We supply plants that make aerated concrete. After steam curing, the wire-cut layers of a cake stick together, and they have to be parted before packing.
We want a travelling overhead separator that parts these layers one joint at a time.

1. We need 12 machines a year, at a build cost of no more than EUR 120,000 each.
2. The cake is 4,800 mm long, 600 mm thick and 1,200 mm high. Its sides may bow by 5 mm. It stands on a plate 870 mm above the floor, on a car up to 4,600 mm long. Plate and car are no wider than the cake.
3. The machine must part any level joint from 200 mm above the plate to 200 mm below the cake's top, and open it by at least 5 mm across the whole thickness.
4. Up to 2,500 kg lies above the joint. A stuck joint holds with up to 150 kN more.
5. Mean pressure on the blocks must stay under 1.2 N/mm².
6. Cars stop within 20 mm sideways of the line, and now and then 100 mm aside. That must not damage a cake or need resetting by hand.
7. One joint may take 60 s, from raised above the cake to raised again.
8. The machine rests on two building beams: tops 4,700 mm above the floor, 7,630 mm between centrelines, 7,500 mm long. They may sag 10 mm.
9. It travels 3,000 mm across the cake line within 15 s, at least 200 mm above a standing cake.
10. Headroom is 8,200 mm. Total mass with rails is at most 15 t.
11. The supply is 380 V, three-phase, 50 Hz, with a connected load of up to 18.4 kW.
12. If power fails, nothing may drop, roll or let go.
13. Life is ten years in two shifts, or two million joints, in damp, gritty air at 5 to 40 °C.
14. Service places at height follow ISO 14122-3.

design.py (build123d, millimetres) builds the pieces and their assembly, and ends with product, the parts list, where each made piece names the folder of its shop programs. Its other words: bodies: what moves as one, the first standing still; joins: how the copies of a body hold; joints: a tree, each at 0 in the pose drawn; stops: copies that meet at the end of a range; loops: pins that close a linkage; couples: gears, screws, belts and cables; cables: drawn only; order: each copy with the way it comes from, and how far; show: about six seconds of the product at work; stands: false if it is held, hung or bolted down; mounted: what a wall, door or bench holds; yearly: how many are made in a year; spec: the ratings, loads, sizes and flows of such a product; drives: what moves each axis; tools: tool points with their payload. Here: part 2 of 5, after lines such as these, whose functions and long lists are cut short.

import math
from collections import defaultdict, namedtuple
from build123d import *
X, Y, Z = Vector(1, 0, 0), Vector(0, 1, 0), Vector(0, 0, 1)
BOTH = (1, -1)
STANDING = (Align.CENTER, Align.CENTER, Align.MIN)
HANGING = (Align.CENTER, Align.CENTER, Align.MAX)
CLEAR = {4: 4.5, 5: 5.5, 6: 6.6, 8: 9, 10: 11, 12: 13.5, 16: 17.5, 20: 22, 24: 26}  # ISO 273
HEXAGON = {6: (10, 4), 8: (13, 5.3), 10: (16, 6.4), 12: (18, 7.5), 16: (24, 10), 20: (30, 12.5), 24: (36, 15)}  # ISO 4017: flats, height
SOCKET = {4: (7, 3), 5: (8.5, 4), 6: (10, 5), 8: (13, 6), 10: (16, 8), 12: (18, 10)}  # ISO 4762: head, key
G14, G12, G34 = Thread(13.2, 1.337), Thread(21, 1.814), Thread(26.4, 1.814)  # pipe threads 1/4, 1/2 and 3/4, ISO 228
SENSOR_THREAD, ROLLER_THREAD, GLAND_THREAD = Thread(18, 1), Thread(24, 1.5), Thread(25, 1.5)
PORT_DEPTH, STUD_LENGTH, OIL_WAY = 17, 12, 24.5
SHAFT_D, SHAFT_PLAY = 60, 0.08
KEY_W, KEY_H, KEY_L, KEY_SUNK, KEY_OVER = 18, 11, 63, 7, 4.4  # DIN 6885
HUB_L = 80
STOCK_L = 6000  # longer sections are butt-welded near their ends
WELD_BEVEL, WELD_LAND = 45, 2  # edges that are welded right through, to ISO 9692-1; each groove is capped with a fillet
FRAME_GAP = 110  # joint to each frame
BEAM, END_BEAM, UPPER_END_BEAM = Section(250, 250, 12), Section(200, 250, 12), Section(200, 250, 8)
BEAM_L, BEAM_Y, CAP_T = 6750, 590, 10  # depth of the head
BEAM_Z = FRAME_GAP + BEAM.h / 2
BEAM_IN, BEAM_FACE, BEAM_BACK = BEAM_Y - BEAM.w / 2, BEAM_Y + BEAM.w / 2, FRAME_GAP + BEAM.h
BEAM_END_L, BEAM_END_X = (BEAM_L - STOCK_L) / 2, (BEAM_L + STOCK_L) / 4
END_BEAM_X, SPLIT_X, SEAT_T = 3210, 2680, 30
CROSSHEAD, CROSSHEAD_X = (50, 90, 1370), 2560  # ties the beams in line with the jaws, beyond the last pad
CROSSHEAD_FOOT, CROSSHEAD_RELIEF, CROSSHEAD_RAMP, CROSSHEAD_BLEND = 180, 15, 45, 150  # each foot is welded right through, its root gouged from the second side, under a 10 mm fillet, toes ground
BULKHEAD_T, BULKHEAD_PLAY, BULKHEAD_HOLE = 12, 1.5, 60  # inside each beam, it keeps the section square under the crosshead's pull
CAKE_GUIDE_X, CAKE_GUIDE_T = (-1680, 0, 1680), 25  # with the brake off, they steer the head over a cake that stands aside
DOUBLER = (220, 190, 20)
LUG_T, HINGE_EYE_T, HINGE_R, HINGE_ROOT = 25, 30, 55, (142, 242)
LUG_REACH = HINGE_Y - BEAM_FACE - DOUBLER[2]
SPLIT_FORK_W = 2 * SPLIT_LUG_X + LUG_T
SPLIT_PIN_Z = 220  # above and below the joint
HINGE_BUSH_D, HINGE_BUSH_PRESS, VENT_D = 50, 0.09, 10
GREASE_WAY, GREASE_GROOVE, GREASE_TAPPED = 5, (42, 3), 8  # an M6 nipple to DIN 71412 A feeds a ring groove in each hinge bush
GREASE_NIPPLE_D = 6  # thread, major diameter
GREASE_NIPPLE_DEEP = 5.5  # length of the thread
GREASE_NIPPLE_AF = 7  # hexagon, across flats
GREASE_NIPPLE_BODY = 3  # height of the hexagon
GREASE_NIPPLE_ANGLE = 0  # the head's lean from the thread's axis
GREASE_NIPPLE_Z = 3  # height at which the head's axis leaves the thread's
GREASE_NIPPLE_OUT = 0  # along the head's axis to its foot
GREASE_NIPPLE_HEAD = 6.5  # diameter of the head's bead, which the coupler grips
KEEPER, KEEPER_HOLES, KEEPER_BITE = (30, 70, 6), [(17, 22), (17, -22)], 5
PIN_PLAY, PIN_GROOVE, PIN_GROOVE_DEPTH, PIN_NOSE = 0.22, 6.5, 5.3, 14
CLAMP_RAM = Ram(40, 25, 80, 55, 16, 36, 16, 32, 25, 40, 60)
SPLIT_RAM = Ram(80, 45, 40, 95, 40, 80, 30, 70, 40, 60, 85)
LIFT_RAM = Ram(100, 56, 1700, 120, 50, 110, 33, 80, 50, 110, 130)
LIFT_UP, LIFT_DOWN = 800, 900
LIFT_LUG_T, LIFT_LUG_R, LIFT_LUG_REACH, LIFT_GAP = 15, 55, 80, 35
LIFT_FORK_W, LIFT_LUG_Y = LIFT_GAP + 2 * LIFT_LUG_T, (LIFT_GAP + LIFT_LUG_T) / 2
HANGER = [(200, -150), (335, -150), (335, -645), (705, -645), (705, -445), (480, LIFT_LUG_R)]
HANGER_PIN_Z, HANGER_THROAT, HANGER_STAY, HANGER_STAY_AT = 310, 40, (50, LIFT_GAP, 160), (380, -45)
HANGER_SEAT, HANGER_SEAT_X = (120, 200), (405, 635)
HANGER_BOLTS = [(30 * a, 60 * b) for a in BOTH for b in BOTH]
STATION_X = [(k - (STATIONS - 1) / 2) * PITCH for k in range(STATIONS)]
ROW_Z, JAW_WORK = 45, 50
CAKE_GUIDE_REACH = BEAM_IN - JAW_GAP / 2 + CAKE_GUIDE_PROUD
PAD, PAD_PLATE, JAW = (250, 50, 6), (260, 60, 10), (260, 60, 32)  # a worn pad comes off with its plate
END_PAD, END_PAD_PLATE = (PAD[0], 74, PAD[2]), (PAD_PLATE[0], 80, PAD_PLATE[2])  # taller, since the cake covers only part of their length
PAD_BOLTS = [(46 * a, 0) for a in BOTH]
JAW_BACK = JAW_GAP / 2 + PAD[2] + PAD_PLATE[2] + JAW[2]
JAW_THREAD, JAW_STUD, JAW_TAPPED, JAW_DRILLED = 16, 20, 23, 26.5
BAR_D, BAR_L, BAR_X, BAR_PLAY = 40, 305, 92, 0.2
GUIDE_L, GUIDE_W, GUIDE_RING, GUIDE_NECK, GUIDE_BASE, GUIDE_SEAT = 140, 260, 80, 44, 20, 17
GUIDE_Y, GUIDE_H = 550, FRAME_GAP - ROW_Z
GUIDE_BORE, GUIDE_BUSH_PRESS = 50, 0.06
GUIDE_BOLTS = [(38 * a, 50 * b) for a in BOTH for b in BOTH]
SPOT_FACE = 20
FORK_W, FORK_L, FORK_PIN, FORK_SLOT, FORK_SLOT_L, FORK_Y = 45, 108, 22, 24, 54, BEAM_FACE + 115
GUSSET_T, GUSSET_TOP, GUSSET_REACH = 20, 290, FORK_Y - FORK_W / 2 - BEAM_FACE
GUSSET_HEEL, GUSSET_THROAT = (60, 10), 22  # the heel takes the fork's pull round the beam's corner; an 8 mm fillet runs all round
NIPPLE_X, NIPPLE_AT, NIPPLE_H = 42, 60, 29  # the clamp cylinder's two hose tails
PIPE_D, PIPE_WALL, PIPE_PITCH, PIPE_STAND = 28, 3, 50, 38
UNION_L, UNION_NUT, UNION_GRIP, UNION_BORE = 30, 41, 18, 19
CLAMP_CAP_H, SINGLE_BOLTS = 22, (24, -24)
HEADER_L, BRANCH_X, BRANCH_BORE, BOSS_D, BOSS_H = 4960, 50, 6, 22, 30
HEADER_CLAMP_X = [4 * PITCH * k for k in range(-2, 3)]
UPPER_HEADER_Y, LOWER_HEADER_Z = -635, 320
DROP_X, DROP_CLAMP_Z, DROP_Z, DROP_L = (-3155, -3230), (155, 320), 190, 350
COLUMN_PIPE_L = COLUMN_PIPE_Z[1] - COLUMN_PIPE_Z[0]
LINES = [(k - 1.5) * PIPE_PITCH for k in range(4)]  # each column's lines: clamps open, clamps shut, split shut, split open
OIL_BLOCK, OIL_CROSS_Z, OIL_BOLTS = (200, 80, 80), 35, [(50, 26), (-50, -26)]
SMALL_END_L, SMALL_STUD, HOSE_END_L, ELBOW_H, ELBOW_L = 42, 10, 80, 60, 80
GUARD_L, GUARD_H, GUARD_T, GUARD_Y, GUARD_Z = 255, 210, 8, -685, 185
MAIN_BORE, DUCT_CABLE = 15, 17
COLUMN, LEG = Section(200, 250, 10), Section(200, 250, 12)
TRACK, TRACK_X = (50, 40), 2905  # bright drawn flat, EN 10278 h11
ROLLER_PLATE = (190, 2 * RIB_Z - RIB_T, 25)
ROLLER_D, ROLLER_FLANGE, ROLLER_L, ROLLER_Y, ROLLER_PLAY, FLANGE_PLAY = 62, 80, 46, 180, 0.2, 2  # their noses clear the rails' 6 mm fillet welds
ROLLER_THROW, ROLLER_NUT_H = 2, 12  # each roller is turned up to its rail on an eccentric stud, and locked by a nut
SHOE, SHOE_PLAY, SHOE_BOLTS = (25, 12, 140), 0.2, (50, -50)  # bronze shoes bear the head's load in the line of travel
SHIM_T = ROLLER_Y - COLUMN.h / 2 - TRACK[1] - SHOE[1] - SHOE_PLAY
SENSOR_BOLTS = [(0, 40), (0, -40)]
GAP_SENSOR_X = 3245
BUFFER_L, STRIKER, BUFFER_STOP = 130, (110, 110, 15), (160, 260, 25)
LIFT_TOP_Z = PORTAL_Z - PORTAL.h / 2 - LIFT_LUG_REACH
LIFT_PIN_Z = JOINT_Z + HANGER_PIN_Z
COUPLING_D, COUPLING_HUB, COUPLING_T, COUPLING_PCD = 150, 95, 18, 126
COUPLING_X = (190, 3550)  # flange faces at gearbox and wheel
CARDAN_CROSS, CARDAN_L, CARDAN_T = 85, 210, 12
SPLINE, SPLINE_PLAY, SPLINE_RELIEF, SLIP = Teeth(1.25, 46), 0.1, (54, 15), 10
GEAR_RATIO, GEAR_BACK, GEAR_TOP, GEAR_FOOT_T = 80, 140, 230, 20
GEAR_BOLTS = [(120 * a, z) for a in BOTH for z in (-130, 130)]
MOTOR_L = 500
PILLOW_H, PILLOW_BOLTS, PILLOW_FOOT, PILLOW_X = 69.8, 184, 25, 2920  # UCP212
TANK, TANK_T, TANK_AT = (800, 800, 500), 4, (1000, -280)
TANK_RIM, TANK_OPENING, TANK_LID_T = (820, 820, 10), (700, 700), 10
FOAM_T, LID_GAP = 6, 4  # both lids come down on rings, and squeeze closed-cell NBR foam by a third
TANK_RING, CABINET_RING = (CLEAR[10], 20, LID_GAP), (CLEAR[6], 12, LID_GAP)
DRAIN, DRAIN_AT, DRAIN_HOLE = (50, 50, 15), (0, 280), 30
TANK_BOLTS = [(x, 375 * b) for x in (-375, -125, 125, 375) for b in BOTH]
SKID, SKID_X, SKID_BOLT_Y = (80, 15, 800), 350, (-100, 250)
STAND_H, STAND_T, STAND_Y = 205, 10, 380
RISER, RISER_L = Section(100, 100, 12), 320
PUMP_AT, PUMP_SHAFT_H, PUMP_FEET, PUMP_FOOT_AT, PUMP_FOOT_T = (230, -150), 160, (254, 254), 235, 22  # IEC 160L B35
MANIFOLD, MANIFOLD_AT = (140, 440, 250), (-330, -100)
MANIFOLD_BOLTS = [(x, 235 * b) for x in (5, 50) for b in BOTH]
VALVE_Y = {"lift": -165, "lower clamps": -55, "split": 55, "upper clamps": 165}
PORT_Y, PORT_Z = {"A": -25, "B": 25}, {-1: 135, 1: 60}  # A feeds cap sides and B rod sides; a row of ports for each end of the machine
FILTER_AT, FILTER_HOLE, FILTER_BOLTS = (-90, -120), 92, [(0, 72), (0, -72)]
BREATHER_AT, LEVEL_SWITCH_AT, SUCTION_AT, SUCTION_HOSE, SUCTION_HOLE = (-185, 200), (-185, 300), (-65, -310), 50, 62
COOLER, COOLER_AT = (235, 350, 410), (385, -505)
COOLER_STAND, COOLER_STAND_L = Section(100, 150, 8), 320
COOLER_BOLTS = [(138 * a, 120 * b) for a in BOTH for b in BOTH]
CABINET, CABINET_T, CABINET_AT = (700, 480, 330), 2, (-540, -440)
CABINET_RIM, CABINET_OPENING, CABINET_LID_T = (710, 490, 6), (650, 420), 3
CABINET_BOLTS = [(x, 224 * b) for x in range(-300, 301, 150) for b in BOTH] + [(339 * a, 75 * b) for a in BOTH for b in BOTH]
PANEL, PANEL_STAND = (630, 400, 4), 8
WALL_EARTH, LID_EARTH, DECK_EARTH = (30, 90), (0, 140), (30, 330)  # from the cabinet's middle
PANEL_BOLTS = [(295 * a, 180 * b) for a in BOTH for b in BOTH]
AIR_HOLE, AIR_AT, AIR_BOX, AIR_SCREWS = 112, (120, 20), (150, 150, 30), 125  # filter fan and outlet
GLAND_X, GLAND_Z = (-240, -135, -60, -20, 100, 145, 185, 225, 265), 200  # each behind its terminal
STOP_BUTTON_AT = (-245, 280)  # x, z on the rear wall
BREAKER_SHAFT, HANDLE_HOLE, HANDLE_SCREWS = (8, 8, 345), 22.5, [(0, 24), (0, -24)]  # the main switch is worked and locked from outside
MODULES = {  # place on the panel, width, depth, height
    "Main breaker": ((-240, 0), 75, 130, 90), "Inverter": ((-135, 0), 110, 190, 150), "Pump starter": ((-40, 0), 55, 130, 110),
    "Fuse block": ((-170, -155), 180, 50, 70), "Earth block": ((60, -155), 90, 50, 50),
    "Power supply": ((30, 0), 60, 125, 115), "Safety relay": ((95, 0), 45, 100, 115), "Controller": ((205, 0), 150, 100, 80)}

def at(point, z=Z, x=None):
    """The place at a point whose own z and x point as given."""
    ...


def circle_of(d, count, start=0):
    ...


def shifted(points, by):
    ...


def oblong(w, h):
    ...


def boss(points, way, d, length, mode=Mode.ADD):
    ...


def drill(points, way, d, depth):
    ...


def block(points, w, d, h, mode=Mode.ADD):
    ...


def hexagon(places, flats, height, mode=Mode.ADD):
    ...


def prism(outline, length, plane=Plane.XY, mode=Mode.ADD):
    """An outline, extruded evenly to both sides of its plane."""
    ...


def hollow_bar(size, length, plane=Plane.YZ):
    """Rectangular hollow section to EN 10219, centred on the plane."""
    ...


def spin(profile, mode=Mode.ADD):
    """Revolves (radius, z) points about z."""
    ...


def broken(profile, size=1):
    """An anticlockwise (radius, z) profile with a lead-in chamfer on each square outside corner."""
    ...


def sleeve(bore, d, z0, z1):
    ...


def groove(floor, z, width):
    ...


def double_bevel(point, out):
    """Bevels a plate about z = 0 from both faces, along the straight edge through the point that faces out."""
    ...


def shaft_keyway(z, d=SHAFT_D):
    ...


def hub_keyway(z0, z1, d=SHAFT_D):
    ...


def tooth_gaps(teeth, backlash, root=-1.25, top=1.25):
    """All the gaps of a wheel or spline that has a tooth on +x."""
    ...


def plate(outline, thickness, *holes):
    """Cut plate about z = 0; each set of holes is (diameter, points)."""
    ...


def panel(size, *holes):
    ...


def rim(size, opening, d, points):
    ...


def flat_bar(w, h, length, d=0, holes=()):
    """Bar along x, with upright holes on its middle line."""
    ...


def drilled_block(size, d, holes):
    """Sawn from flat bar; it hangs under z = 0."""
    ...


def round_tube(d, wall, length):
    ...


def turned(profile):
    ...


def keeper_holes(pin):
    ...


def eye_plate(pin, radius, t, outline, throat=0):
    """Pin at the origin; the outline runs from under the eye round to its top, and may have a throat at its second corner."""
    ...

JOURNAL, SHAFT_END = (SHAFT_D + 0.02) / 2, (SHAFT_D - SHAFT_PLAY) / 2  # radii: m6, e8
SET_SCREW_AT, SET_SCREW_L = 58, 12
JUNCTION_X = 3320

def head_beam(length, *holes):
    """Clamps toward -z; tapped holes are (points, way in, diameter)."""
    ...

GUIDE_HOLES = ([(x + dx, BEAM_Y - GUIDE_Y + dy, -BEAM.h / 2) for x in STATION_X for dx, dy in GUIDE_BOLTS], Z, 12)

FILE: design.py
def make_upper_beam():
    return head_beam(STOCK_L, GUIDE_HOLES, ([(x, UPPER_HEADER_Y + BEAM_Y, BEAM.h / 2) for x in HEADER_CLAMP_X], -Z, 8))


def make_lower_beam():
    return head_beam(STOCK_L, GUIDE_HOLES, ([(x, -BEAM.w / 2, LOWER_HEADER_Z - BEAM_Z) for x in HEADER_CLAMP_X], Y, 8))


def make_plain_horn():
    """The horns are the short ends of the head beams, outer end toward +x."""
    return head_beam(BEAM_END_L)


def make_pipe_horn():
    return head_beam(BEAM_END_L, ([(dx - x - BEAM_END_X, BEAM.w / 2, z - BEAM_Z) for x in DROP_X for z in DROP_CLAMP_Z for dx in SINGLE_BOLTS], -Y, 8))


def make_junction_horn():
    return head_beam(BEAM_END_L, ([(JUNCTION_X - BEAM_END_X, y, BEAM.h / 2) for _, y in SENSOR_BOLTS], -Z, 6))


def make_sensor_horn():
    return head_beam(BEAM_END_L, ([(GAP_SENSOR_X - BEAM_END_X, y, -BEAM.h / 2) for _, y in SENSOR_BOLTS], Z, 6))


def end_beam(size, d, holes):
    with BuildPart() as beam:
        hollow_bar(size, 2 * BEAM_IN, Plane.XZ)
        drill([(x, y, size.h / 2) for x, y in holes], -Z, d, size.wall)
    return beam.part


def make_upper_end_beam():
    return end_beam(UPPER_END_BEAM, 8, OIL_BOLTS)


def make_lower_end_beam():
    return end_beam(END_BEAM, VENT_D, [(0, 0)])


def make_crosshead():
    """Its two feet lie on y = 0, and the tie between them stands clear of the beams' corners."""
    t, depth, length = CROSSHEAD
    heel = length / 2 - CROSSHEAD_FOOT
    half = [(length / 2, -depth), (length / 2, 0), (heel, 0), (heel - CROSSHEAD_RAMP, -CROSSHEAD_RELIEF)]
    with BuildPart() as crosshead:
        with BuildSketch() as outline:
            Polygon(*half, *[(-x, y) for x, y in half[::-1]], align=None)
            fillet(outline.vertices().group_by(Axis.Y)[1], CROSSHEAD_BLEND)
        extrude(amount=t / 2, both=True)
        double_bevel((0, 0), Y)
    return crosshead.part


def make_bulkhead():
    """Its bevel, on +z, faces the beam's open end, from where it is welded right through; its play is the root gap at the crosshead's wall."""
    with BuildPart() as bulkhead:
        with BuildSketch():
            RectangleRounded(*(side - 2 * BEAM.wall - BULKHEAD_PLAY for side in BEAM[:2]), BEAM.wall + 2)
            Circle(BULKHEAD_HOLE / 2, mode=Mode.SUBTRACT)
        extrude(amount=BULKHEAD_T / 2, both=True)
        face = bulkhead.faces().sort_by(Axis.Z)[-1]
        chamfer(face.outer_wire().edges(), BULKHEAD_T - WELD_LAND, angle=WELD_BEVEL, reference=face)
    return bulkhead.part


def make_cake_guide():
    near, far = FRAME_GAP + 2 * BEAM.wall, BEAM_BACK - 2 * BEAM.wall
    return plate([(0, near), (CAKE_GUIDE_REACH, near), (CAKE_GUIDE_REACH, near + 15), (5, far), (0, far)], CAKE_GUIDE_T)


HANGER_HOLES = [p for x in HANGER_SEAT_X for p in shifted(HANGER_BOLTS, (x, -HANGER_PIN_Z - BEAM_Z))]


def make_lift_lug():
    with BuildPart() as part:
        add(eye_plate(LIFT_RAM.pin, LIFT_LUG_R, LIFT_LUG_T, HANGER, HANGER_THROAT))
        drill([(*p, LIFT_LUG_T / 2) for p in HANGER_HOLES], -Z, CLEAR[24], LIFT_LUG_T)
    return part.part


def make_hanger_block():
    return drilled_block((*HANGER_SEAT, LIFT_GAP), CLEAR[24], HANGER_BOLTS)


def make_hanger_seat():
    return drilled_block((*HANGER_SEAT, SEAT_T), 24, HANGER_BOLTS)


def make_hanger_stay():
    return flat_bar(*HANGER_STAY)


def make_doubler():
    return panel(DOUBLER)


def make_split_lug():
    return eye_plate(SPLIT_RAM.pin, 45, LUG_T, [(LUG_REACH, -55), (LUG_REACH, 55)])


def hinge_plate(thickness, bore):
    """Pin at the origin, the frame toward +x, the weld root at y = LUG_REACH."""
    near, far = HINGE_ROOT
    with BuildPart() as part:
        with BuildSketch():
            with BuildLine():
                Polyline((0, -HINGE_R), (near, -HINGE_R), (far, LUG_REACH - 30), (far, LUG_REACH), (near, LUG_REACH), (near - 30, HINGE_R), (0, HINGE_R))
                ThreePointArc((0, HINGE_R), (-HINGE_R, 0), (0, -HINGE_R))
            make_face()
            Circle(bore / 2, mode=Mode.SUBTRACT)
        extrude(amount=thickness / 2, both=True)
        chamfer(part.edges().filter_by(GeomType.CIRCLE).sort_by(SortBy.RADIUS)[:2], 1)
    return part.part


def make_hinge_cheek():
    with BuildPart() as cheek:
        add(hinge_plate(LUG_T, SPLIT_RAM.pin))
        drill([(x, y, LUG_T / 2) for x, y in keeper_holes(SPLIT_RAM.pin)], -Z, 8, LUG_T)
    return cheek.part


def make_hinge_eye():
    with BuildPart() as eye:
        add(hinge_plate(HINGE_EYE_T, HINGE_BUSH_D))
        for d, depth in ((GREASE_NIPPLE_D, GREASE_TAPPED), (GREASE_WAY, HINGE_R)):
            drill([(0, -HINGE_R)], Y, d, depth)
    return eye.part


HINGE_BUSH = broken(sleeve(SPLIT_RAM.pin, HINGE_BUSH_D + HINGE_BUSH_PRESS, -HINGE_EYE_T / 2, HINGE_EYE_T / 2), 0.5)


def make_hinge_bush():
    floor, width = GREASE_GROOVE
    with BuildPart() as bush:
        spin(HINGE_BUSH)
        Cylinder(floor / 2, width, mode=Mode.SUBTRACT)
        drill([(0, 0)], Y, GREASE_WAY, HINGE_BUSH_D)
    return bush.part


def pin_profile(d, fork):
    """The fork's outer face is z = 0; the keeper's groove lies just outside it."""
    return broken(sleeve(0, d - PIN_PLAY, -fork - 3, PIN_NOSE))


def pivot_pin(d, fork):
    with BuildPart() as pin:
        spin(pin_profile(d, fork))
        groove(d - 2 * PIN_GROOVE_DEPTH, (KEEPER[2] - PIN_GROOVE) / 2, PIN_GROOVE)
    return pin.part


def make_hinge_pin():
    return pivot_pin(SPLIT_RAM.pin, SPLIT_FORK_W)


def make_lift_pin():
    return pivot_pin(LIFT_RAM.pin, LIFT_FORK_W)


def make_keeper():
    return plate(shifted(oblong(*KEEPER[:2]), (KEEPER[0] / 2, 0)), KEEPER[2], (CLEAR[8], KEEPER_HOLES))


def make_hose_guard():
    r = GUARD_H / 2
    with BuildPart() as guard:
        with BuildSketch():
            with BuildLine():
                Polyline((GUARD_L - r, r), (0, r), (0, -r), (GUARD_L - r, -r))
                ThreePointArc((GUARD_L - r, -r), (GUARD_L, 0), (GUARD_L - r, r))
            make_face()
            for x, length in ((135, 150), (163, 150), (191, 130), (219, 90)):
                with Locations((x, 0)):
                    SlotOverall(length, 12, rotation=90, mode=Mode.SUBTRACT)
        extrude(amount=GUARD_T / 2, both=True)
    return guard.part


# ---------------------------------------------------------------- clamp station
def guide_casting(stock=3.5):
    """Bores along z, parted at z = 0, with stock on the sole at +y."""
    with BuildPart() as casting:
        with BuildSketch() as outline:
            with Locations((0, GUIDE_H - GUIDE_BASE)):
                Rectangle(GUIDE_W, GUIDE_BASE + stock, align=(Align.CENTER, Align.MIN))
            with Locations((BAR_X, 0), (-BAR_X, 0)):
                Circle(GUIDE_RING / 2)
                Rectangle(GUIDE_NECK, GUIDE_H, align=(Align.CENTER, Align.MIN))
            fillet(outline.vertices().filter_by_position(Axis.Y, GUIDE_RING / 4, GUIDE_H - 1), 4)
        extrude(amount=GUIDE_L / 2, taper=1)
        mirror(about=Plane.XY)
    return casting.part


def make_jaw_guide():
    with BuildPart() as guide:
        add(guide_casting())
        split(bisect_by=Plane.XZ.offset(-GUIDE_H))
        drill([(a * BAR_X, 0, GUIDE_L / 2) for a in BOTH], -Z, GUIDE_BORE, GUIDE_L)
        chamfer([e for e in guide.edges().filter_by(GeomType.CIRCLE).group_by(Axis.Z)[-1] if abs(e.radius - GUIDE_BORE / 2) < 0.01], 1)
        drill([(x, GUIDE_H, z) for x, z in GUIDE_BOLTS], -Y, CLEAR[12], GUIDE_H)
        drill([(x, GUIDE_H - GUIDE_SEAT, z) for x, z in GUIDE_BOLTS], -Y, SPOT_FACE, GUIDE_BASE)
    return guide.part


GUIDE_BAR = broken([(0, -JAW_STUD), (JAW_THREAD / 2, -JAW_STUD), (JAW_THREAD / 2, 0), ((BAR_D - BAR_PLAY) / 2, 0), ((BAR_D - BAR_PLAY) / 2, BAR_L), (0, BAR_L)])
RELIEF_D, RELIEF_W, TOMMY_D, TOMMY_AT = 13, 3, 10, 20


def make_guide_bar():
    with BuildPart() as bar:
        spin(GUIDE_BAR)
        groove(RELIEF_D, -RELIEF_W, RELIEF_W)  # thread relief
        drill([(0, BAR_D / 2, TOMMY_AT)], -Y, TOMMY_D, BAR_D)  # for the tommy bar that tightens it; it never enters the bush
    return bar.part


JAW_HOLES = [(-BAR_X, 0), (0, 0), (BAR_X, 0)]


def make_jaw():
    with BuildPart() as jaw:
        add(drilled_block(JAW, CLEAR[8], PAD_BOLTS))
        drill(JAW_HOLES, -Z, JAW_THREAD, JAW_TAPPED)
        drill(JAW_HOLES, -Z, JAW_THREAD - 2, JAW_DRILLED)
    return jaw.part


def make_pad_plate(size=PAD_PLATE):
    return drilled_block(size, 8, PAD_BOLTS)


def make_pad(size=PAD):
    with BuildPart() as pad:
        with BuildSketch():
            RectangleRounded(*size[:2], 6)
        extrude(amount=-size[2])
        chamfer(pad.edges().group_by(Axis.Z)[0], 1)
    return pad.part


def make_end_pad_plate():
    return make_pad_plate(END_PAD_PLATE)


def make_end_pad():
    return make_pad(END_PAD)


def make_fork():
    """Pin along x at the origin, slot open toward -y."""
    with BuildPart() as fork:
        with Locations((0, FORK_L / 2 - FORK_PIN)):
            Box(FORK_W, FORK_L, FORK_W)
        with BuildSketch():
            with Locations((0, -FORK_PIN)):
                SlotOverall(2 * FORK_SLOT_L, FORK_SLOT, rotation=90)
        extrude(amount=FORK_W, both=True, mode=Mode.SUBTRACT)
        drill([(FORK_W / 2, 0, 0)], -X, CLAMP_RAM.pin, FORK_W)
    return fork.part


def make_clamp_gusset():
    """The beam's outer face is x = 0; the fork is welded right through to the bevelled edge, and the weld's lower end is ground flush."""
    reach, top, (heel, tip) = GUSSET_REACH, ROW_Z - FORK_PIN + FORK_L, GUSSET_HEEL
    with BuildPart() as gusset:
        with BuildSketch() as outline:
            Polygon((0, FRAME_GAP), (-heel, FRAME_GAP), (-heel, FRAME_GAP - tip), (reach - 20, top - 50), (reach, top - 50), (reach, top),
                    (10, GUSSET_TOP), (0, GUSSET_TOP), align=None)
            fillet(outline.vertices().sort_by_distance((0, FRAME_GAP, 0))[0], GUSSET_THROAT)
        extrude(amount=GUSSET_T / 2, both=True)
        double_bevel((reach, 0), X)
    return gusset.part


# ---------------------------------------------------------------- pipework
def make_header():
    with BuildPart() as header:
        add(round_tube(PIPE_D, PIPE_WALL, HEADER_L))
        drill([(x + BRANCH_X, 0, 0) for x in STATION_X], Z, BRANCH_BORE, PIPE_D)
    return header.part


def make_column_pipe():
    return round_tube(PIPE_D, PIPE_WALL, COLUMN_PIPE_L)


def make_drop_pipe():
    return round_tube(PIPE_D, PIPE_WALL, DROP_L)


def make_oil_block():
    w, d, h = OIL_BLOCK
    with BuildPart() as part:
        Box(w, d, h, align=STANDING)
        drill([(x, 0, h) for x in LINES], -Z, OIL_WAY, h - OIL_CROSS_Z)
        drill([(x, d / 2, OIL_CROSS_Z) for x in LINES], -Y, OIL_WAY, d)
        drill([(x, 0, h) for x in LINES], -Z, G34.d, PORT_DEPTH)
        for side in BOTH:
            drill([(x, side * d / 2, OIL_CROSS_Z) for x in LINES], -Y * side, G34.d, PORT_DEPTH)
        drill(OIL_BOLTS, Z, CLEAR[8], h)
    return part.part


# ---------------------------------------------------------------- tank and cabinet
def folded_body(size, t):
    """Floor, front and back in one sheet; inside bend radius 1.25 t."""
    w, d, h = size
    with BuildPart() as part:
        with BuildSketch(Plane.YZ):
            RectangleRounded(d, 2 * h, 2.25 * t, align=(Align.CENTER, Align.MIN))
            with Locations((0, t)):
                RectangleRounded(d - 2 * t, 2 * h, 1.25 * t, align=(Align.CENTER, Align.MIN), mode=Mode.SUBTRACT)
            Rectangle(d, h, align=(Align.CENTER, Align.MIN), mode=Mode.INTERSECT)
        extrude(amount=w / 2 - t, both=True)
    return part.part


def make_tank_body():
    with BuildPart() as body:
        add(folded_body(TANK, TANK_T))
        drill([DRAIN_AT], Z, DRAIN_HOLE, TANK_T)
    return body.part


def make_drain_boss():
    return panel(DRAIN, (G34.d, [(0, 0)]))


def make_tank_end():
    return panel((*TANK[1:], TANK_T))


def make_tank_rim():
    return rim(TANK_RIM, TANK_OPENING, 10, TANK_BOLTS)


def make_tank_gasket():
    return rim((*TANK_RIM[:2], FOAM_T), TANK_OPENING, TANK_RING[1] + 0.5, TANK_BOLTS)


def make_tank_lid():
    tapped = shifted(MANIFOLD_BOLTS, MANIFOLD_AT) + shifted(FILTER_BOLTS, FILTER_AT)
    return panel((*TANK_RIM[:2], TANK_LID_T), (CLEAR[10], TANK_BOLTS), (10, tapped), (FILTER_HOLE, [FILTER_AT]), (G12.d, [BREATHER_AT]),
                 (SENSOR_THREAD.d, [LEVEL_SWITCH_AT]), (SUCTION_HOLE, [SUCTION_AT]))


def make_tank_lug():
    return plate([(0, -60), (55, -15), (55, 30), (0, 30)], 10, (25, [(28, 2)]))


def make_tank_stand():
    half, foot, arch = TANK[0] / 2, 85, 110
    return plate([(-half, 0), (foot - half, 0), (foot + 20 - half, arch), (half - foot - 20, arch), (half - foot, 0), (half, 0),
                  (half, STAND_H), (-half, STAND_H)], STAND_T)


def make_tank_skid():
    return flat_bar(*SKID, CLEAR[8], SKID_BOLT_Y)


def tapped_stand(size, length, d, spacing):
    with BuildPart() as part:
        hollow_bar(size, length)
        drill([(a * spacing / 2, 0, size.h / 2) for a in BOTH], -Z, d, size.wall)
    return part.part


def make_motor_riser():
    return tapped_stand(RISER, RISER_L, 12, PUMP_FEET[1])


def make_cooler_stand():
    return tapped_stand(COOLER_STAND, COOLER_STAND_L, 10, 2 * COOLER_BOLTS[0][0])


GLAND_HOLE, BUTTON_HOLE = 25.5, 22.5


def make_cabinet_body():
    with BuildPart() as body:
        add(folded_body(CABINET, CABINET_T))
        drill(PANEL_BOLTS, Z, CLEAR[6], CABINET_T)
        drill([(WALL_EARTH[0], CABINET[1] / 2, WALL_EARTH[1])], -Y, CLEAR[6], CABINET_T)
        drill([(x, CABINET[1] / 2, GLAND_Z) for x in GLAND_X], -Y, GLAND_HOLE, CABINET_T)
        drill([(STOP_BUTTON_AT[0], CABINET[1] / 2, STOP_BUTTON_AT[1])], -Y, BUTTON_HOLE, CABINET_T)
    return body.part


def make_cabinet_end():
    return panel((*CABINET[1:], CABINET_T), (AIR_HOLE, [AIR_AT]), (CLEAR[4], shifted(oblong(AIR_SCREWS, AIR_SCREWS), AIR_AT)))


def make_cabinet_rim():
    return rim(CABINET_RIM, CABINET_OPENING, 6, CABINET_BOLTS)


def make_cabinet_gasket():
    return rim((*CABINET_RIM[:2], FOAM_T), CABINET_OPENING, CABINET_RING[1] + 0.5, CABINET_BOLTS)


def make_cabinet_lid():
    shaft = Vector(*MODULES["Main breaker"][0], CABINET_LID_T / 2)
    with BuildPart() as lid:
        add(rim((*CABINET_RIM[:2], CABINET_LID_T), None, CLEAR[6], [*CABINET_BOLTS, LID_EARTH]))
        drill([shaft], -Z, HANDLE_HOLE, CABINET_LID_T)
        drill([shaft + Vector(p) for p in HANDLE_SCREWS], -Z, CLEAR[4], CABINET_LID_T)
    return lid.part


def module_screws(depth):
    return [(0, a * (depth / 2 + 9)) for a in BOTH]


def make_mounting_panel():
    screws = [p for place, _, depth, _ in MODULES.values() for p in shifted(module_screws(depth), place)]
    return panel(PANEL, (CLEAR[6], PANEL_BOLTS), (4, screws))


# ---------------------------------------------------------------- bought: fasteners
def make_bolt(d, length):
    flats, height = HEXAGON[d]
    with BuildPart() as bolt:
        Cylinder(d / 2, length, align=HANGING)
        hexagon([Plane.XY], flats, height)
    return bolt.part


def make_screw(d, length):
    head, key = SOCKET[d]
    with BuildPart() as screw:
        Cylinder(d / 2, length, align=HANGING)
        Cylinder(head / 2, d, align=STANDING)
        hexagon([Plane.XY.offset(d)], key, -0.55 * d, Mode.SUBTRACT)
    return screw.part


def make_set_screw():
    with BuildPart() as screw:
        Cylinder(5, SET_SCREW_L, align=HANGING)
        hexagon([Plane.XY], 5, -5, Mode.SUBTRACT)
    return screw.part


def plain_nut(d, flats, height):
    with BuildPart() as nut:
        hexagon([Plane.XY], flats, height)
        drill([(0, 0)], Z, d, height)
    return nut.part


def make_key():
    with BuildPart() as key:
        with BuildSketch():
            SlotOverall(KEY_L, KEY_W)
        extrude(amount=KEY_H)
        chamfer(key.edges().filter_by(Plane.XY), 0.5)
    return key.part

CLEVIS_L, CLIP_AT, CLIP_BORE, CLIP_T = 50, 45.3, 12, 1.3


def make_clevis_pin():
    r, floor, flank = (CLAMP_RAM.pin - 0.1) / 2, CLIP_BORE / 2, -CLIP_AT - CLIP_T - 0.05
    return turned([(0, -CLEVIS_L), (r - 1, -CLEVIS_L), (r, 1 - CLEVIS_L), (r, flank), (floor, flank), (floor, -CLIP_AT), (r, -CLIP_AT),
                   (r, 0), (12.5, 0), (12.5, 4.5), (0, 4.5)])


def make_retaining_clip():
    with BuildPart() as clip:
        with BuildSketch():
            Circle(11.5)
            Circle(CLIP_BORE / 2, mode=Mode.SUBTRACT)
            Rectangle(12, 10.2, align=(Align.MIN, Align.CENTER), mode=Mode.SUBTRACT)
        extrude(amount=CLIP_T)
    return clip.part


# ---------------------------------------------------------------- bought: cylinders, along z, pins along x
# The spherical bearings in the eyes are drawn as plain bores
def barrel_end(ram):
    return ram.neck + ram.base + ram.piston + ram.stroke + ram.gland


def ram_eye(ram, z, way):
    boss([(-ram.width / 2, 0, z)], X, ram.eye, ram.width)
    with Locations((0, 0, z + way * ram.neck / 2)):
        Box(ram.width, 0.7 * ram.eye, ram.neck)
    drill([(-ram.width / 2, 0, z)], X, ram.pin, ram.width)


def barrel(ram):
    floor, end = ram.neck + ram.base, barrel_end(ram)
    spin([(0, ram.neck), (ram.tube / 2 - 3, ram.neck), (ram.tube / 2, ram.neck + 3), (ram.tube / 2, end), (ram.rod / 2 + 0.05, end),
          (ram.rod / 2 + 0.05, end - ram.gland), (ram.bore / 2, end - ram.gland), (ram.bore / 2, floor), (0, floor)])
    ram_eye(ram, 0, 1)


def piston_rod(ram, out, end):
    tail = ram.neck + ram.base + out
    boss([(0, 0, tail)], Z, ram.bore - 0.1, ram.piston)
    boss([(0, 0, tail)], Z, ram.rod, end - tail)


def make_clamp_barrel():
    ram = CLAMP_RAM
    rod_port = barrel_end(ram) - ram.gland
    with BuildPart() as part:
        barrel(ram)
        for side, z in ((1, NIPPLE_AT), (-1, NIPPLE_AT), (-1, rod_port)):  # banjo blocks
            with Locations((side * (NIPPLE_X - 4), 0, z)):
                Box(24, 20, 20)
        boss([(-NIPPLE_X, 0, NIPPLE_AT)], Z, 10, rod_port - NIPPLE_AT)  # feed tube to the rod side
        hexagon([at((a * NIPPLE_X, 0, NIPPLE_AT), -Y, Z) for a in BOTH], 15, NIPPLE_H)
    return part.part


def make_clamp_rod():
    with BuildPart() as part:
        piston_rod(CLAMP_RAM, 0, FORK_Y - JAW_BACK)
        hexagon([Plane.XY.offset(FORK_Y - JAW_BACK)], 36, -45)  # floating coupler, drawn rigid
        boss([(0, 0, FORK_Y - JAW_BACK)], Z, JAW_THREAD, JAW_STUD)
    return part.part


SPLIT_PORTS, SPLIT_PORT_OUT = (125, 205), 75
LIFT_PORTS, LIFT_PORT_OUT = (125, barrel_end(LIFT_RAM) - 60), 100


def make_split_barrel():
    with BuildPart() as part:
        barrel(SPLIT_RAM)
        hexagon([at((SPLIT_PORT_OUT, 0, z), -X) for z in SPLIT_PORTS], 24, SPLIT_PORT_OUT - SPLIT_RAM.bore / 2 - 2)
    return part.part


def make_split_rod():
    with BuildPart() as part:
        piston_rod(SPLIT_RAM, 0, 2 * SPLIT_PIN_Z - SPLIT_RAM.neck)
        boss([(0, 0, 2 * SPLIT_PIN_Z - SPLIT_RAM.neck + 15)], -Z, 66, 50)  # the eye's threaded socket
        ram_eye(SPLIT_RAM, 2 * SPLIT_PIN_Z, -1)
    return part.part


def make_lift_barrel():
    ram, end = LIFT_RAM, barrel_end(LIFT_RAM)
    with BuildPart() as part:
        barrel(ram)
        spin(sleeve(ram.bore, ram.tube + 8, end - 25, end))  # gland nut
        hexagon([at((0, LIFT_PORT_OUT, z), -Y) for z in LIFT_PORTS], 32, LIFT_PORT_OUT - ram.bore / 2 - 2)  # G3/4
        block([(0, ram.tube / 2 + 4, LIFT_PORTS[1] - 45)], 50, 24, 70)  # counterbalance valve
        boss([(0, ram.tube / 2 + 8, LIFT_PORTS[0])], Z, 10, LIFT_PORTS[1] - LIFT_PORTS[0])  # its pilot tube from the cap port
    return part.part


def make_lift_rod():
    length = LIFT_TOP_Z - LIFT_PIN_Z
    with BuildPart() as part:
        piston_rod(LIFT_RAM, LIFT_UP, length - LIFT_RAM.neck + 2)
        ram_eye(LIFT_RAM, length, -1)
    return part.part


# ---------------------------------------------------------------- bought: fittings
def hose_end(thread, flats, ferrule, length, stud, bore):
    with BuildPart() as part:
        Cylinder(thread.d / 2, stud, align=HANGING)
        hexagon([Plane.XY], flats, 0.4 * length)
        boss([(0, 0, length)], -Z, ferrule, 0.6 * length)
        drill([(0, 0, -stud)], Z, bore, length + stud)
    return part.part


def make_small_hose_end():
    return hose_end(G14, 19, 16, SMALL_END_L, SMALL_STUD, 5)


def make_split_hose_end():
    return hose_end(G34, 32, 21, HOSE_END_L, STUD_LENGTH, 7)


def make_hose_end():
    return hose_end(G34, 32, 34, HOSE_END_L, STUD_LENGTH, MAIN_BORE)


def make_hose_elbow():
    with BuildPart() as part:
        with BuildLine(Plane.XZ) as way:
            FilletPolyline((0, -STUD_LENGTH), (0, ELBOW_H), (ELBOW_L, ELBOW_H), radius=30)
        with BuildSketch(Plane.XY.offset(-STUD_LENGTH)):
            Circle(11)
        sweep()
        Cylinder(G34.d / 2, STUD_LENGTH, align=HANGING)
        hexagon([Plane.XY], 32, 24)
        boss([(ELBOW_L, 0, ELBOW_H)], -X, 34, 45)
        with BuildSketch(Plane.XY.offset(-STUD_LENGTH)):
            Circle(MAIN_BORE / 2)
        sweep(path=way.wire(), mode=Mode.SUBTRACT)
    return part.part


def make_plug():
    with BuildPart() as plug:
        Cylinder(G34.d / 2, STUD_LENGTH, align=HANGING)
        Cylinder(16, 5, align=STANDING)
        hexagon([Plane.XY.offset(5)], 12, -8, Mode.SUBTRACT)
    return plug.part


def make_grease_nipple_nipple():
    lean = math.radians(GREASE_NIPPLE_ANGLE)
    along = (math.sin(lean), 0, math.cos(lean))
    with BuildPart() as nipple:
        Cylinder(GREASE_NIPPLE_D / 2, GREASE_NIPPLE_DEEP, align=(Align.CENTER, Align.CENTER, Align.MAX))
        chamfer(nipple.edges().group_by(Axis.Z)[0], 0.6)
        with BuildSketch():
            RegularPolygon(GREASE_NIPPLE_AF / 2, 6, major_radius=False, rotation=30)  # a flat faces +x
        extrude(amount=GREASE_NIPPLE_BODY)
        with BuildSketch(Plane(origin=(0, 0, GREASE_NIPPLE_Z), x_dir=(along[2], 0, -along[0]), z_dir=(0, -1, 0))):  # half the head
            f = GREASE_NIPPLE_OUT
            Polygon((0, 0), (3, 0), (3, f), (2.45, f + 1.4), (2.45, f + 2.8), (GREASE_NIPPLE_HEAD / 2, f + 3.8), (GREASE_NIPPLE_HEAD / 2, f + 4.9), (1.6, f + 7.5), (0, f + 7.5), align=None)
        revolve(axis=Axis((0, 0, GREASE_NIPPLE_Z), along))
        with Locations(Plane(origin=(0, 0, GREASE_NIPPLE_Z), x_dir=(along[2], 0, -along[0]), z_dir=along).offset(GREASE_NIPPLE_OUT + 7.5)):
            Cylinder(1, 1, mode=Mode.SUBTRACT)
            with Locations((0, 0, -0.9)):
                Sphere(0.9)  # the ball that closes it
        with Locations((0, 0, -GREASE_NIPPLE_DEEP)):
            Cylinder(1.25, GREASE_NIPPLE_DEEP + GREASE_NIPPLE_Z, align=(Align.CENTER, Align.CENTER, Align.MIN), mode=Mode.SUBTRACT)
    return nipple.part


UNION_PORT, ELBOW_PORT = Z * UNION_L, (Z + X) * UNION_L


def union_nut():
    """The pipe comes from -z and bottoms on z = 0."""
    hexagon([Plane.XY.offset(-UNION_GRIP)], UNION_NUT, UNION_GRIP + 4)
    drill([(0, 0)], -Z, PIPE_D, UNION_GRIP)


def make_pipe_union():
    with BuildPart() as union:
        union_nut()
        hexagon([Plane.XY], 36, UNION_L)
        drill([UNION_PORT], -Z, G34.d, PORT_DEPTH)
        drill([UNION_PORT], -Z, UNION_BORE, UNION_L)
    return union.part


def make_pipe_elbow():
    with BuildPart() as elbow:
        union_nut()
        Box(32, 32, UNION_L + 19, align=STANDING)
        boss([ELBOW_PORT], -X, 36, 22)
        drill([ELBOW_PORT], -X, G34.d, PORT_DEPTH)
        drill([ELBOW_PORT], -X, UNION_BORE - 1, UNION_L)
        drill([(0, 0)], Z, UNION_BORE, UNION_L + 11)
    return elbow.part


def make_branch_boss():
    """It sits on a pipe along x."""
    with BuildPart() as part:
        Cylinder(BOSS_D / 2, BOSS_H, align=STANDING)
        drill([(-BOSS_D, 0, 0)], X, PIPE_D, 2 * BOSS_D)
        drill([(0, 0, BOSS_H)], -Z, G14.d, SMALL_STUD + 3)
        drill([(0, 0, BOSS_H)], -Z, BRANCH_BORE, BOSS_H)
    return part.part


TWIN = (PIPE_PITCH / 2, -PIPE_PITCH / 2)


def clamp_half(length, height, pipes, bolts):
    """DIN 3015 clamp half, its parting face on z = 0, pipes along y."""
    with BuildPart() as half:
        Box(length, 30, height, align=STANDING)
        drill([(x, 15, 0) for x in pipes], -Y, PIPE_D, 30)
        drill([(x, 0, 0) for x in bolts], Z, CLEAR[8], height)
    return half.part


# ---------------------------------------------------------------- bought: running gear
def make_roller_stud():
    """Seats on z = 0, shank toward -z; the roller's axis lies off it along x."""
    tip = -ROLLER_PLATE[2] - ROLLER_NUT_H - 3
    with BuildPart() as stud:
        with Locations((ROLLER_THROW, 0)):
            add(turned([(0, 0), (22, 0), (22, 3), (17, 3), (17, ROLLER_L - 5), (22, ROLLER_L - 5), (22, ROLLER_L), (0, ROLLER_L)]))
        boss([(0, 0)], -Z, ROLLER_THREAD.d, -tip)
        hexagon([Plane.XY.offset(tip)], 12, 10, Mode.SUBTRACT)
    return stud.part


def make_roller_nut():
    return plain_nut(ROLLER_THREAD.d, 36, ROLLER_NUT_H)


def make_shoe_shim():
    return flat_bar(SHOE[0], SHIM_T, SHOE[2], CLEAR[6], SHOE_BOLTS)


def make_roller():
    flange = ROLLER_Y - COLUMN.h / 2 - TRACK[1] - FLANGE_PLAY
    return turned([(17.05, 3.1), (ROLLER_FLANGE / 2, 3.1), (ROLLER_FLANGE / 2, flange), (ROLLER_D / 2, flange), (ROLLER_D / 2, ROLLER_L),
                   (22.5, ROLLER_L), (22.5, ROLLER_L - 5.1), (17.05, ROLLER_L - 5.1)])


def make_buffer():
    with BuildPart() as buffer:
        spin([(0, -25), (8, -25), (8, 0), (46, 0), (46, 10), (43, BUFFER_L - 10), (35, BUFFER_L), (16, BUFFER_L), (16, 110), (0, 110)])
    return buffer.part


def cardan_joint():
    """Flange on z = 0, the hub at the far end."""
    with BuildPart() as joint:
        Cylinder(COUPLING_D / 2, CARDAN_T, align=STANDING)
        boss([(0, 0, CARDAN_L)], -Z, 90, HUB_L + 8)
        for plane, reach in ((Plane.YZ, CARDAN_T - CARDAN_CROSS), (Plane.XZ, 55)):  # two yokes, and the cross between them
            with BuildSketch(plane.offset(36), plane.offset(-60)):
                with Locations((0, CARDAN_CROSS)):
                    Circle(28)
                with Locations((0, CARDAN_CROSS + reach / 2)):
                    Rectangle(50, abs(reach))
            extrude(amount=24)
            boss([Z * CARDAN_CROSS - plane.z_dir * 63], plane.z_dir, 32, 126)
        with Locations((0, 0, CARDAN_CROSS)):
            Box(44, 44, 38)
        drill(circle_of(COUPLING_PCD, 4, 45), Z, CLEAR[12], CARDAN_T)
    return joint.part


def make_universal_joint():
    with BuildPart() as joint:
        add(cardan_joint())
        drill([(0, 0, CARDAN_L)], -Z, SHAFT_D, HUB_L)
        with Locations((0, 0, CARDAN_L)):
            Cone(SHAFT_D / 2, SHAFT_D / 2 + 1, 1, align=HANGING, mode=Mode.SUBTRACT)
        hub_keyway(CARDAN_L - HUB_L, CARDAN_L)
        drill([(0, 0, CARDAN_L - HUB_L + SET_SCREW_AT)], X, 10, 50)
    return joint.part


def make_slip_joint():
    root = SPLINE.module * (SPLINE.count / 2 + 1.25)
    with BuildPart() as joint:
        add(cardan_joint())
        with BuildSketch(Plane.XY.offset(CARDAN_L)):
            Circle(root)
            add(tooth_gaps(SPLINE, 0, -0.8, 1.35), mode=Mode.SUBTRACT)
        extrude(amount=-HUB_L, mode=Mode.SUBTRACT)
        with Locations((0, 0, CARDAN_L)):
            Cone(root - 3, root + 1, 2, align=HANGING, mode=Mode.SUBTRACT)
    return joint.part


def make_gearbox():
    """Output along x at the origin, feet toward +y, motor flange on top."""
    with BuildPart() as case:
        with BuildSketch(Plane.YZ):
            with Locations((5, 10)):
                RectangleRounded(240, 370, 35)
        extrude(amount=90, both=True)
        block([(0, GEAR_BACK - GEAR_FOOT_T / 2, -160)], 280, GEAR_FOOT_T, 320)
        boss([(-102, 0, 0)], X, 150, 204)  # bearing bosses
        boss([(0, 0, 180)], Z, 170, GEAR_TOP - 180)
        boss([(0, 0, GEAR_TOP)], -Z, 250, 15)  # IEC B5 flange
        block([(0, -118, -140)], 140, 8, 110)  # inspection cover
        hexagon([at((55 * a, -122, z), -Y) for a in BOTH for z in (-125, -45)], 13, 5)
        block([(x, -118, 70) for x in (-60, 0, 60)], 12, 10, 85)  # ribs
        boss([(55, -115, 25)], -Y, 30, 10)  # oil sight glass
        drill([(x, GEAR_BACK, z) for x, z in GEAR_BOLTS], -Y, CLEAR[16], GEAR_FOOT_T)
        block([(0, 5, -150)], 150, 215, 320, Mode.SUBTRACT)
        drill([(-110, 0, 0)], X, SHAFT_D + 0.15, 220)
        drill([(0, 0, 0)], Z, 45.1, GEAR_TOP)
    return case.part


def make_gearbox_output():
    with BuildPart() as shaft:
        spin(broken(sleeve(0, 2 * JOURNAL, 3 - COUPLING_X[0], COUPLING_X[0] - 3)))
        Cylinder(40, 149.6)
        Cylinder(95, 60)  # the last gear wheel, teeth not drawn
        for end in BOTH:
            shaft_keyway(end * (COUPLING_X[0] - HUB_L / 2))
    return shaft.part


def make_gearbox_input():
    return turned([(0, 95.2), (30, 95.2), (30, 169.8), (22.5, 169.8), (22.5, GEAR_TOP - 2), (14, GEAR_TOP - 2), (14, GEAR_TOP - 60), (0, GEAR_TOP - 60)])


def finned(d, z0, z1):
    with BuildSketch(Plane.XY.offset(z0)) as fins:
        Circle(d / 2 - 14)
        with PolarLocations(d / 2 - 10, 24):
            Rectangle(20, 5)
    extrude(fins.sketch, z1 - z0)


def rotor(d, core, core_z, ends, fan):
    boss([(0, 0, ends[0])], Z, d, ends[1] - ends[0])
    boss([(0, 0, core_z[0] + 0.2)], Z, core - 1, core_z[1] - core_z[0] - 0.4)
    with Locations((0, 0, ends[1])), PolarLocations(0, 3, angular_range=180):
        Box(fan, 3, 30, align=HANGING)


def cowl(d, z0, z1):
    with BuildPart() as part:
        spin([(d / 2 - 1.5, z0), (d / 2, z0), (d / 2, z1 - 20), (d / 2 - 6, z1 - 6), (d / 2 - 20, z1), (0, z1), (0, z1 - 1.5),
              (d / 2 - 20, z1 - 1.5), (d / 2 - 7, z1 - 7), (d / 2 - 1.5, z1 - 20)])
        with Locations((0, 0, z1)), GridLocations(24, 70, 6, 2):  # air grille
            Box(12, 60, 4, mode=Mode.SUBTRACT)
    return part.part


MOTOR_CORE, BRAKE_AT, MOTOR_BOX = (60, 260), 330, (-140, 60, 160)


def make_travel_motor():
    with BuildPart() as motor:
        Cylinder(125, 14, align=STANDING)
        hexagon([at((*p, 14)) for p in circle_of(215, 4, 45)], 18, 8)
        Cylinder(88, BRAKE_AT, align=STANDING)
        finned(230, 50, 280)
        block([(-130, 0, 105)], 70, 120, 110)  # terminal box
        boss([(0, 0, 290)], Z, 242, 12)  # rear shield, which carries the cowl
        drill([(*p, 290) for p in circle_of(210, 12)], Z, 24, 12)
        drill([(0, 0, MOTOR_CORE[0])], Z, 100, MOTOR_CORE[1] - MOTOR_CORE[0])
        drill([(0, 0)], Z, 28.1, BRAKE_AT)
    return motor.part


def make_travel_rotor():
    with BuildPart() as part:
        rotor(28, 100, MOTOR_CORE, (-60, MOTOR_L - 40), 190)
        boss([(0, 0, BRAKE_AT + 0.2)], Z, 115, 10)  # brake disc
    return part.part


def make_travel_brake():
    return turned([(60, BRAKE_AT), (74, BRAKE_AT), (74, BRAKE_AT + 55), (20, BRAKE_AT + 55), (20, BRAKE_AT + 10.4), (60, BRAKE_AT + 10.4)])


def make_pillow_block():
    """Shaft along z at the origin, foot toward -y."""
    with BuildPart() as housing:
        Cylinder(68, 45)
        prism([(-76, -PILLOW_H), (76, -PILLOW_H), (67, 0), (-67, 0)], 45)
        with Locations((0, PILLOW_FOOT / 2 - PILLOW_H)):
            Box(241, PILLOW_FOOT, 70)
        boss([(0, 60, 0)], Y, 7, 16)  # grease nipple
        Cylinder(37.85, 70, mode=Mode.SUBTRACT)
        with BuildSketch(Plane.XZ.offset(PILLOW_H)), GridLocations(PILLOW_BOLTS, 0, 2, 1):  # the slots set the backlash
            SlotOverall(25, 20)
        extrude(amount=-PILLOW_FOOT, mode=Mode.SUBTRACT)
    return housing.part


GRUB_AT = 31


def make_pillow_block_ring():
    with BuildPart() as ring:
        spin(broken(sleeve(SHAFT_D, 75.6, -25.4, 39.7)))
        drill([(0, 0, GRUB_AT)], Y, 10, SHAFT_D)
    return ring.part


# ---------------------------------------------------------------- bought: power pack
PUMP_CORE, BELL_L, BELL_FLANGE_T, BELL_FLOOR_T, PUMP_L = (70, 400), 188, 20, 14, 108
PUMP_FLANGE, PUMP_FLANGE_T, PUMP_SPIGOT, PUMP_SHAFT = 350, 16, 250, (42, 110)  # IEC flange FF300
PUMP_OUT, PUMP_IN = (105, -20, -BELL_L - 75), (125, -80, -BELL_L - 35)
PUMP_BOX = (200, 0, 280)
BELL_BOLTS, PUMP_BOLTS = circle_of(300, 4, 45), circle_of(80, 4, 20)


def make_pump_motor():
    """Flange on z = 0, body toward +z, feet toward -y."""
    feet = [(x, -PUMP_SHAFT_H, PUMP_FOOT_AT + z) for x, z in oblong(*PUMP_FEET)]
    with BuildPart() as motor:
        Cylinder(PUMP_FLANGE / 2, PUMP_FLANGE_T, align=STANDING)
        Cylinder(PUMP_SPIGOT / 2, 5, align=HANGING)
        Cylinder(122, 450, align=STANDING)
        finned(314, 135, 335)
        boss([(0, 0, 430)], Z, 313, 12)
        drill([(*p, 430) for p in circle_of(278, 12)], Z, 24, 12)
        block([(0, PUMP_FOOT_T / 2 - PUMP_SHAFT_H, PUMP_FOOT_AT - 152)], 314, PUMP_FOOT_T, 304)
        block([(0, 35 - PUMP_SHAFT_H, PUMP_FOOT_AT - 152)], 150, 50, 304)
        block([(185, 0, 120)], 130, 160, 160)  # terminal box
        drill(feet, Y, 14.5, PUMP_FOOT_T)
        drill([(0, 0, PUMP_CORE[0])], Z, 165, PUMP_CORE[1] - PUMP_CORE[0])
        drill([(0, 0, -5)], Z, PUMP_SHAFT[0] + 0.1, 455)
        drill(BELL_BOLTS, Z, 18.5, PUMP_FLANGE_T)
        add(cowl(315, 425, 550))
    return motor.part


def make_pump_rotor():
    with BuildPart() as part:
        rotor(PUMP_SHAFT[0], 165, PUMP_CORE, (-PUMP_SHAFT[1], 515), 265)
        block([(20, 0, -100)], 8, 12, 90)  # key
    return part.part


def make_pump_coupling():
    r, tip = PUMP_SHAFT[0] / 2, -PUMP_SHAFT[1]
    with BuildPart() as coupling:
        spin(broken([(11, tip - 60), (40, tip - 60), (40, tip + 54), (r, tip + 54), (r, tip), (11, tip)]))
        block([(12, 0, tip)], 24.6, 12, 54, Mode.SUBTRACT)
        block([(7, 0, tip - 60)], 14, 6, 60, Mode.SUBTRACT)
    return coupling.part


def make_pump_shaft():
    with BuildPart() as shaft:
        boss([(0, 0, 52 - BELL_L)], -Z, 21.96, 140)
        boss([(0, 0, -BELL_L - 25.1)], -Z, 55, 44.8)  # driving gear, teeth not drawn
        block([(10.5, 0, 20 - BELL_L)], 6, 6, 28)  # key
    return shaft.part


def make_bell_housing():
    seat, floor = PUMP_SPIGOT / 2 + 0.03, BELL_FLOOR_T - BELL_L
    with BuildPart() as bell:
        spin([(25, -BELL_L), (90, -BELL_L), (135, -BELL_FLANGE_T), (PUMP_FLANGE / 2, -BELL_FLANGE_T), (PUMP_FLANGE / 2, 0), (seat, 0),
              (seat, -BELL_FLANGE_T), (80, floor), (25, floor)])
        drill(BELL_BOLTS, -Z, 16, BELL_FLANGE_T)
        drill([(*p, -BELL_L) for p in PUMP_BOLTS], Z, 10, BELL_FLOOR_T)
    return bell.part


def make_pump():
    with BuildPart() as pump:
        with BuildSketch(Plane.XY.offset(-BELL_L)):
            with Locations((15, -35)):
                SlotOverall(190, 120, rotation=115)
        extrude(amount=-PUMP_L)
        chamfer(pump.edges().group_by(Axis.Z)[0], 8)
        hexagon([at(PUMP_OUT, -X)], 41, 70)
        hexagon([at(PUMP_IN, -X)], 55, 70)
        drill([(0, 0, -BELL_L)], -Z, 22.06, 90)
        drill([(0, 0, -BELL_L - 25)], -Z, 55.2, 45)
        drill([(*p, -BELL_L) for p in PUMP_BOLTS], -Z, CLEAR[10], PUMP_L)
    return pump.part


GAUGE_AT, TAIL_L = (30, -MANIFOLD[1] / 2, 200), 45
PRESSURE_PORT, RETURN_PORT = (MANIFOLD[0] / 2 + TAIL_L, -190, 150), (-35, MANIFOLD[1] / 2 + TAIL_L, 65)
VALVE_BOX = (0, MANIFOLD[1] / 2 + 30, 170)


def work_ports(end):
    """The six ports that serve one end: two for its lift cylinder, and four for its column's lines."""
    frame = "upper clamps" if end > 0 else "lower clamps"
    lines = (("lift", "A"), ("lift", "B"), (frame, "B"), (frame, "A"), ("split", "B"), ("split", "A"))
    return [(-MANIFOLD[0] / 2 - TAIL_L, VALVE_Y[valve] + PORT_Y[port], PORT_Z[end]) for valve, port in lines]


def make_manifold():
    w, d, h = MANIFOLD
    with BuildPart() as part:
        Box(w, d, h, align=STANDING)
        block([(0, 0, 0)], w, d + 56, 15)
        hexagon([at(p, X) for end in BOTH for p in work_ports(end)], 32, TAIL_L)
        hexagon([at(PRESSURE_PORT, -X)], 32, TAIL_L)
        hexagon([at(RETURN_PORT, -Y)], 41, TAIL_L)
        hexagon([at((w / 2, VALVE_Y["lift"], 60), X)], 27, 60)  # relief cartridge on the lift's cap sides
        block([(w / 2 + 20, VALVE_Y[f"{level} clamps"], 195) for level in ("lower", "upper")], 40, 40, 45)  # pressure switches
        block([Vector(VALVE_BOX) - Vector(0, 15, 30)], 90, 30, 60)  # terminal box
        drill(MANIFOLD_BOLTS, Z, CLEAR[10], 15)
        drill([GAUGE_AT], Y, G14.d, 16)
    return part.part


def make_valve():
    with BuildPart() as valve:
        for z, w in ((0, 150), (45, 130)):  # pressure and check plates
            block([(0, 0, z)], w, 70, 45)
        block([(0, 0, 90)], 90, 66, 65)
        boss([(-110, 0, 120)], X, 48, 220)  # solenoids
        block([(a * 75, 0, 140) for a in BOTH], 30, 30, 35)  # plugs
        boss([(0, 0, 22)], X, 26, 125)  # setting knob
        boss([(x, y, 155) for x, y in oblong(54, 46)], Z, 10, 6)
    return valve.part


def make_gauge():
    with BuildPart() as gauge:
        Cylinder(G14.d / 2, STUD_LENGTH, align=HANGING)
        hexagon([Plane.XY], 17, 14)
        spin([(0, 14), (35, 14), (35, 38), (38, 38), (38, 44), (32, 44), (32, 41), (0, 41)])
        block([(0, 10, 41)], 3, 34, 1)
    return gauge.part


def make_return_filter():
    with BuildPart() as part:
        spin([(0, -260), (45, -260), (45, 0), (55, 0), (55, 70), (45, 85), (0, 85)])
        with BuildSketch():
            SlotOverall(175, 50, rotation=90)
        extrude(amount=15)
        hexagon([Plane.XY.offset(85)], 32, 15)
        hexagon([at((0, 35, 50), Y)], 41, 25)
        drill(FILTER_BOLTS, Z, CLEAR[10], 15)
    return part.part


def make_breather():
    return turned([(0, -STUD_LENGTH), (G12.d / 2, -STUD_LENGTH), (G12.d / 2, 0), (16, 0), (16, 20), (38, 20), (38, 60), (30, 68), (0, 68)])


def make_level_switch():
    with BuildPart() as switch:
        Cylinder(7, 300, align=HANGING)
        Cylinder(SENSOR_THREAD.d / 2, STUD_LENGTH, align=HANGING)
        hexagon([Plane.XY], 27, 12)
        Cylinder(12, 50, align=STANDING)
    return switch.part


COOLER_PORTS = [(70, COOLER[1] / 2 + 30, z) for z in (340, 80)]


def make_cooler():
    w, d, h = COOLER
    with BuildPart() as cooler:
        Box(w, d, h, align=STANDING)
        block([(0, y, 0) for _, y in COOLER_BOLTS[:2]], w + 70, 60, 15)
        hexagon([at(p, -Y) for p in COOLER_PORTS], 41, 30)
        block([(w / 2, 0, 40 + 24 * k) for k in range(14)], 20, d - 50, 14, Mode.SUBTRACT)  # air side of the core
        drill([(-w / 2, 0, h / 2)], X, 310, 110)  # fan well
        boss([(-w / 2, 0, h / 2)], X, 100, 110)
        with Locations(at((-w / 2, 0, h / 2), X)), PolarLocations(0, 6, angular_range=180):  # finger guard
            Box(320, 6, 4, align=STANDING)
        drill(COOLER_BOLTS, Z, CLEAR[10], 15)
    return cooler.part


# ---------------------------------------------------------------- bought: electrics
def make_module(name):
    _, w, d, h = MODULES[name]
    with BuildPart() as module:
        Box(w, d, h, align=STANDING)
        block([(0, 0, 0)], w - 10, d + 32, 4)
        block([(0, a * d / 2, h - 25) for a in BOTH], w, 40, 25, Mode.SUBTRACT)  # terminal steps
        block([(0, a * (d / 2 - 10), h - 25) for a in BOTH], w - 12, 12, 12)  # keyed plugs
        drill(module_screws(d), Z, CLEAR[4], 4)
    return module.part


def make_main_breaker():
    with BuildPart() as breaker:
        add(make_module("Main breaker"))
        block([(0, 0, MODULES["Main breaker"][3])], 60, 60, 35)  # rotary drive
        block([(0, 0, 0)], *BREAKER_SHAFT)
    return breaker.part


def make_breaker_handle():
    # It lets the lid go only when it is off; its turning is left out
    with BuildPart() as handle:
        Box(66, 66, 14, align=STANDING)
        fillet(handle.edges().filter_by(Axis.Z), 6)
        Cylinder(26, 24, align=STANDING)
        block([(15, 0, 24)], 85, 16, 22)
        drill([(x, -8, 35) for x in (20, 33, 46)], Y, 8, 16)  # for padlocks
        block([(0, 0, 0)], BREAKER_SHAFT[0] + 0.6, BREAKER_SHAFT[1] + 0.6, 20, Mode.SUBTRACT)
        Cone(10, 4, 6, align=STANDING, mode=Mode.SUBTRACT)
        drill(HANDLE_SCREWS, Z, 4, 10)
    return handle.part


def air_filter():
    block([(0, 0, 0)], *AIR_BOX)
    drill([(0, 0)], Z, AIR_HOLE, AIR_BOX[2] - 3)
    block([(0, 12 * k, AIR_BOX[2] - 3) for k in range(-4, 5)], 100, 7, 3, Mode.SUBTRACT)  # louvres
    drill(oblong(AIR_SCREWS, AIR_SCREWS), Z, 4, 12)


def make_outlet_filter():
    with BuildPart() as part:
        air_filter()
    return part.part


def make_filter_fan():
    with BuildPart() as part:
        air_filter()
        Cylinder(22, 22, align=STANDING)
        with Locations((0, 0, 11)), PolarLocations(38, 5):
            Box(40, 22, 2, rotation=(35, 0, 0))
    return part.part


def make_gland():
    with BuildPart() as gland:
        Cylinder(GLAND_THREAD.d / 2, 10, align=HANGING)
        hexagon([Plane.XY], 30, 8)
        Cylinder(14, 30, align=STANDING)
        drill([(0, 0, -10)], Z, 18.5, 40)
    return gland.part


def make_stop_button():
    return turned([(0, -45), (10, -45), (10, -14), (11, -14), (11, 0), (15, 0), (15, 12), (10, 12), (10, 20), (20, 20), (20, 28), (12, 33), (0, 33)])


def make_proximity_switch(nose=45):
    """Lock nut on z = 0, sensing face toward +z, M12 plug toward -z."""
    with BuildPart() as switch:
        boss([(0, 0, -20)], Z, SENSOR_THREAD.d, 20 + nose)
        hexagon([Plane.XY], 24, 5)
        Cylinder(6, 35, align=HANGING)
    return switch.part


SENSOR_PLUG, SOCKET_ENTRY = (52, 0, 55), (85, 0, 35)
JUNCTION_SOCKETS = [(x, y) for x in (33, -33, -11, 11) for y in (-13, 13)]
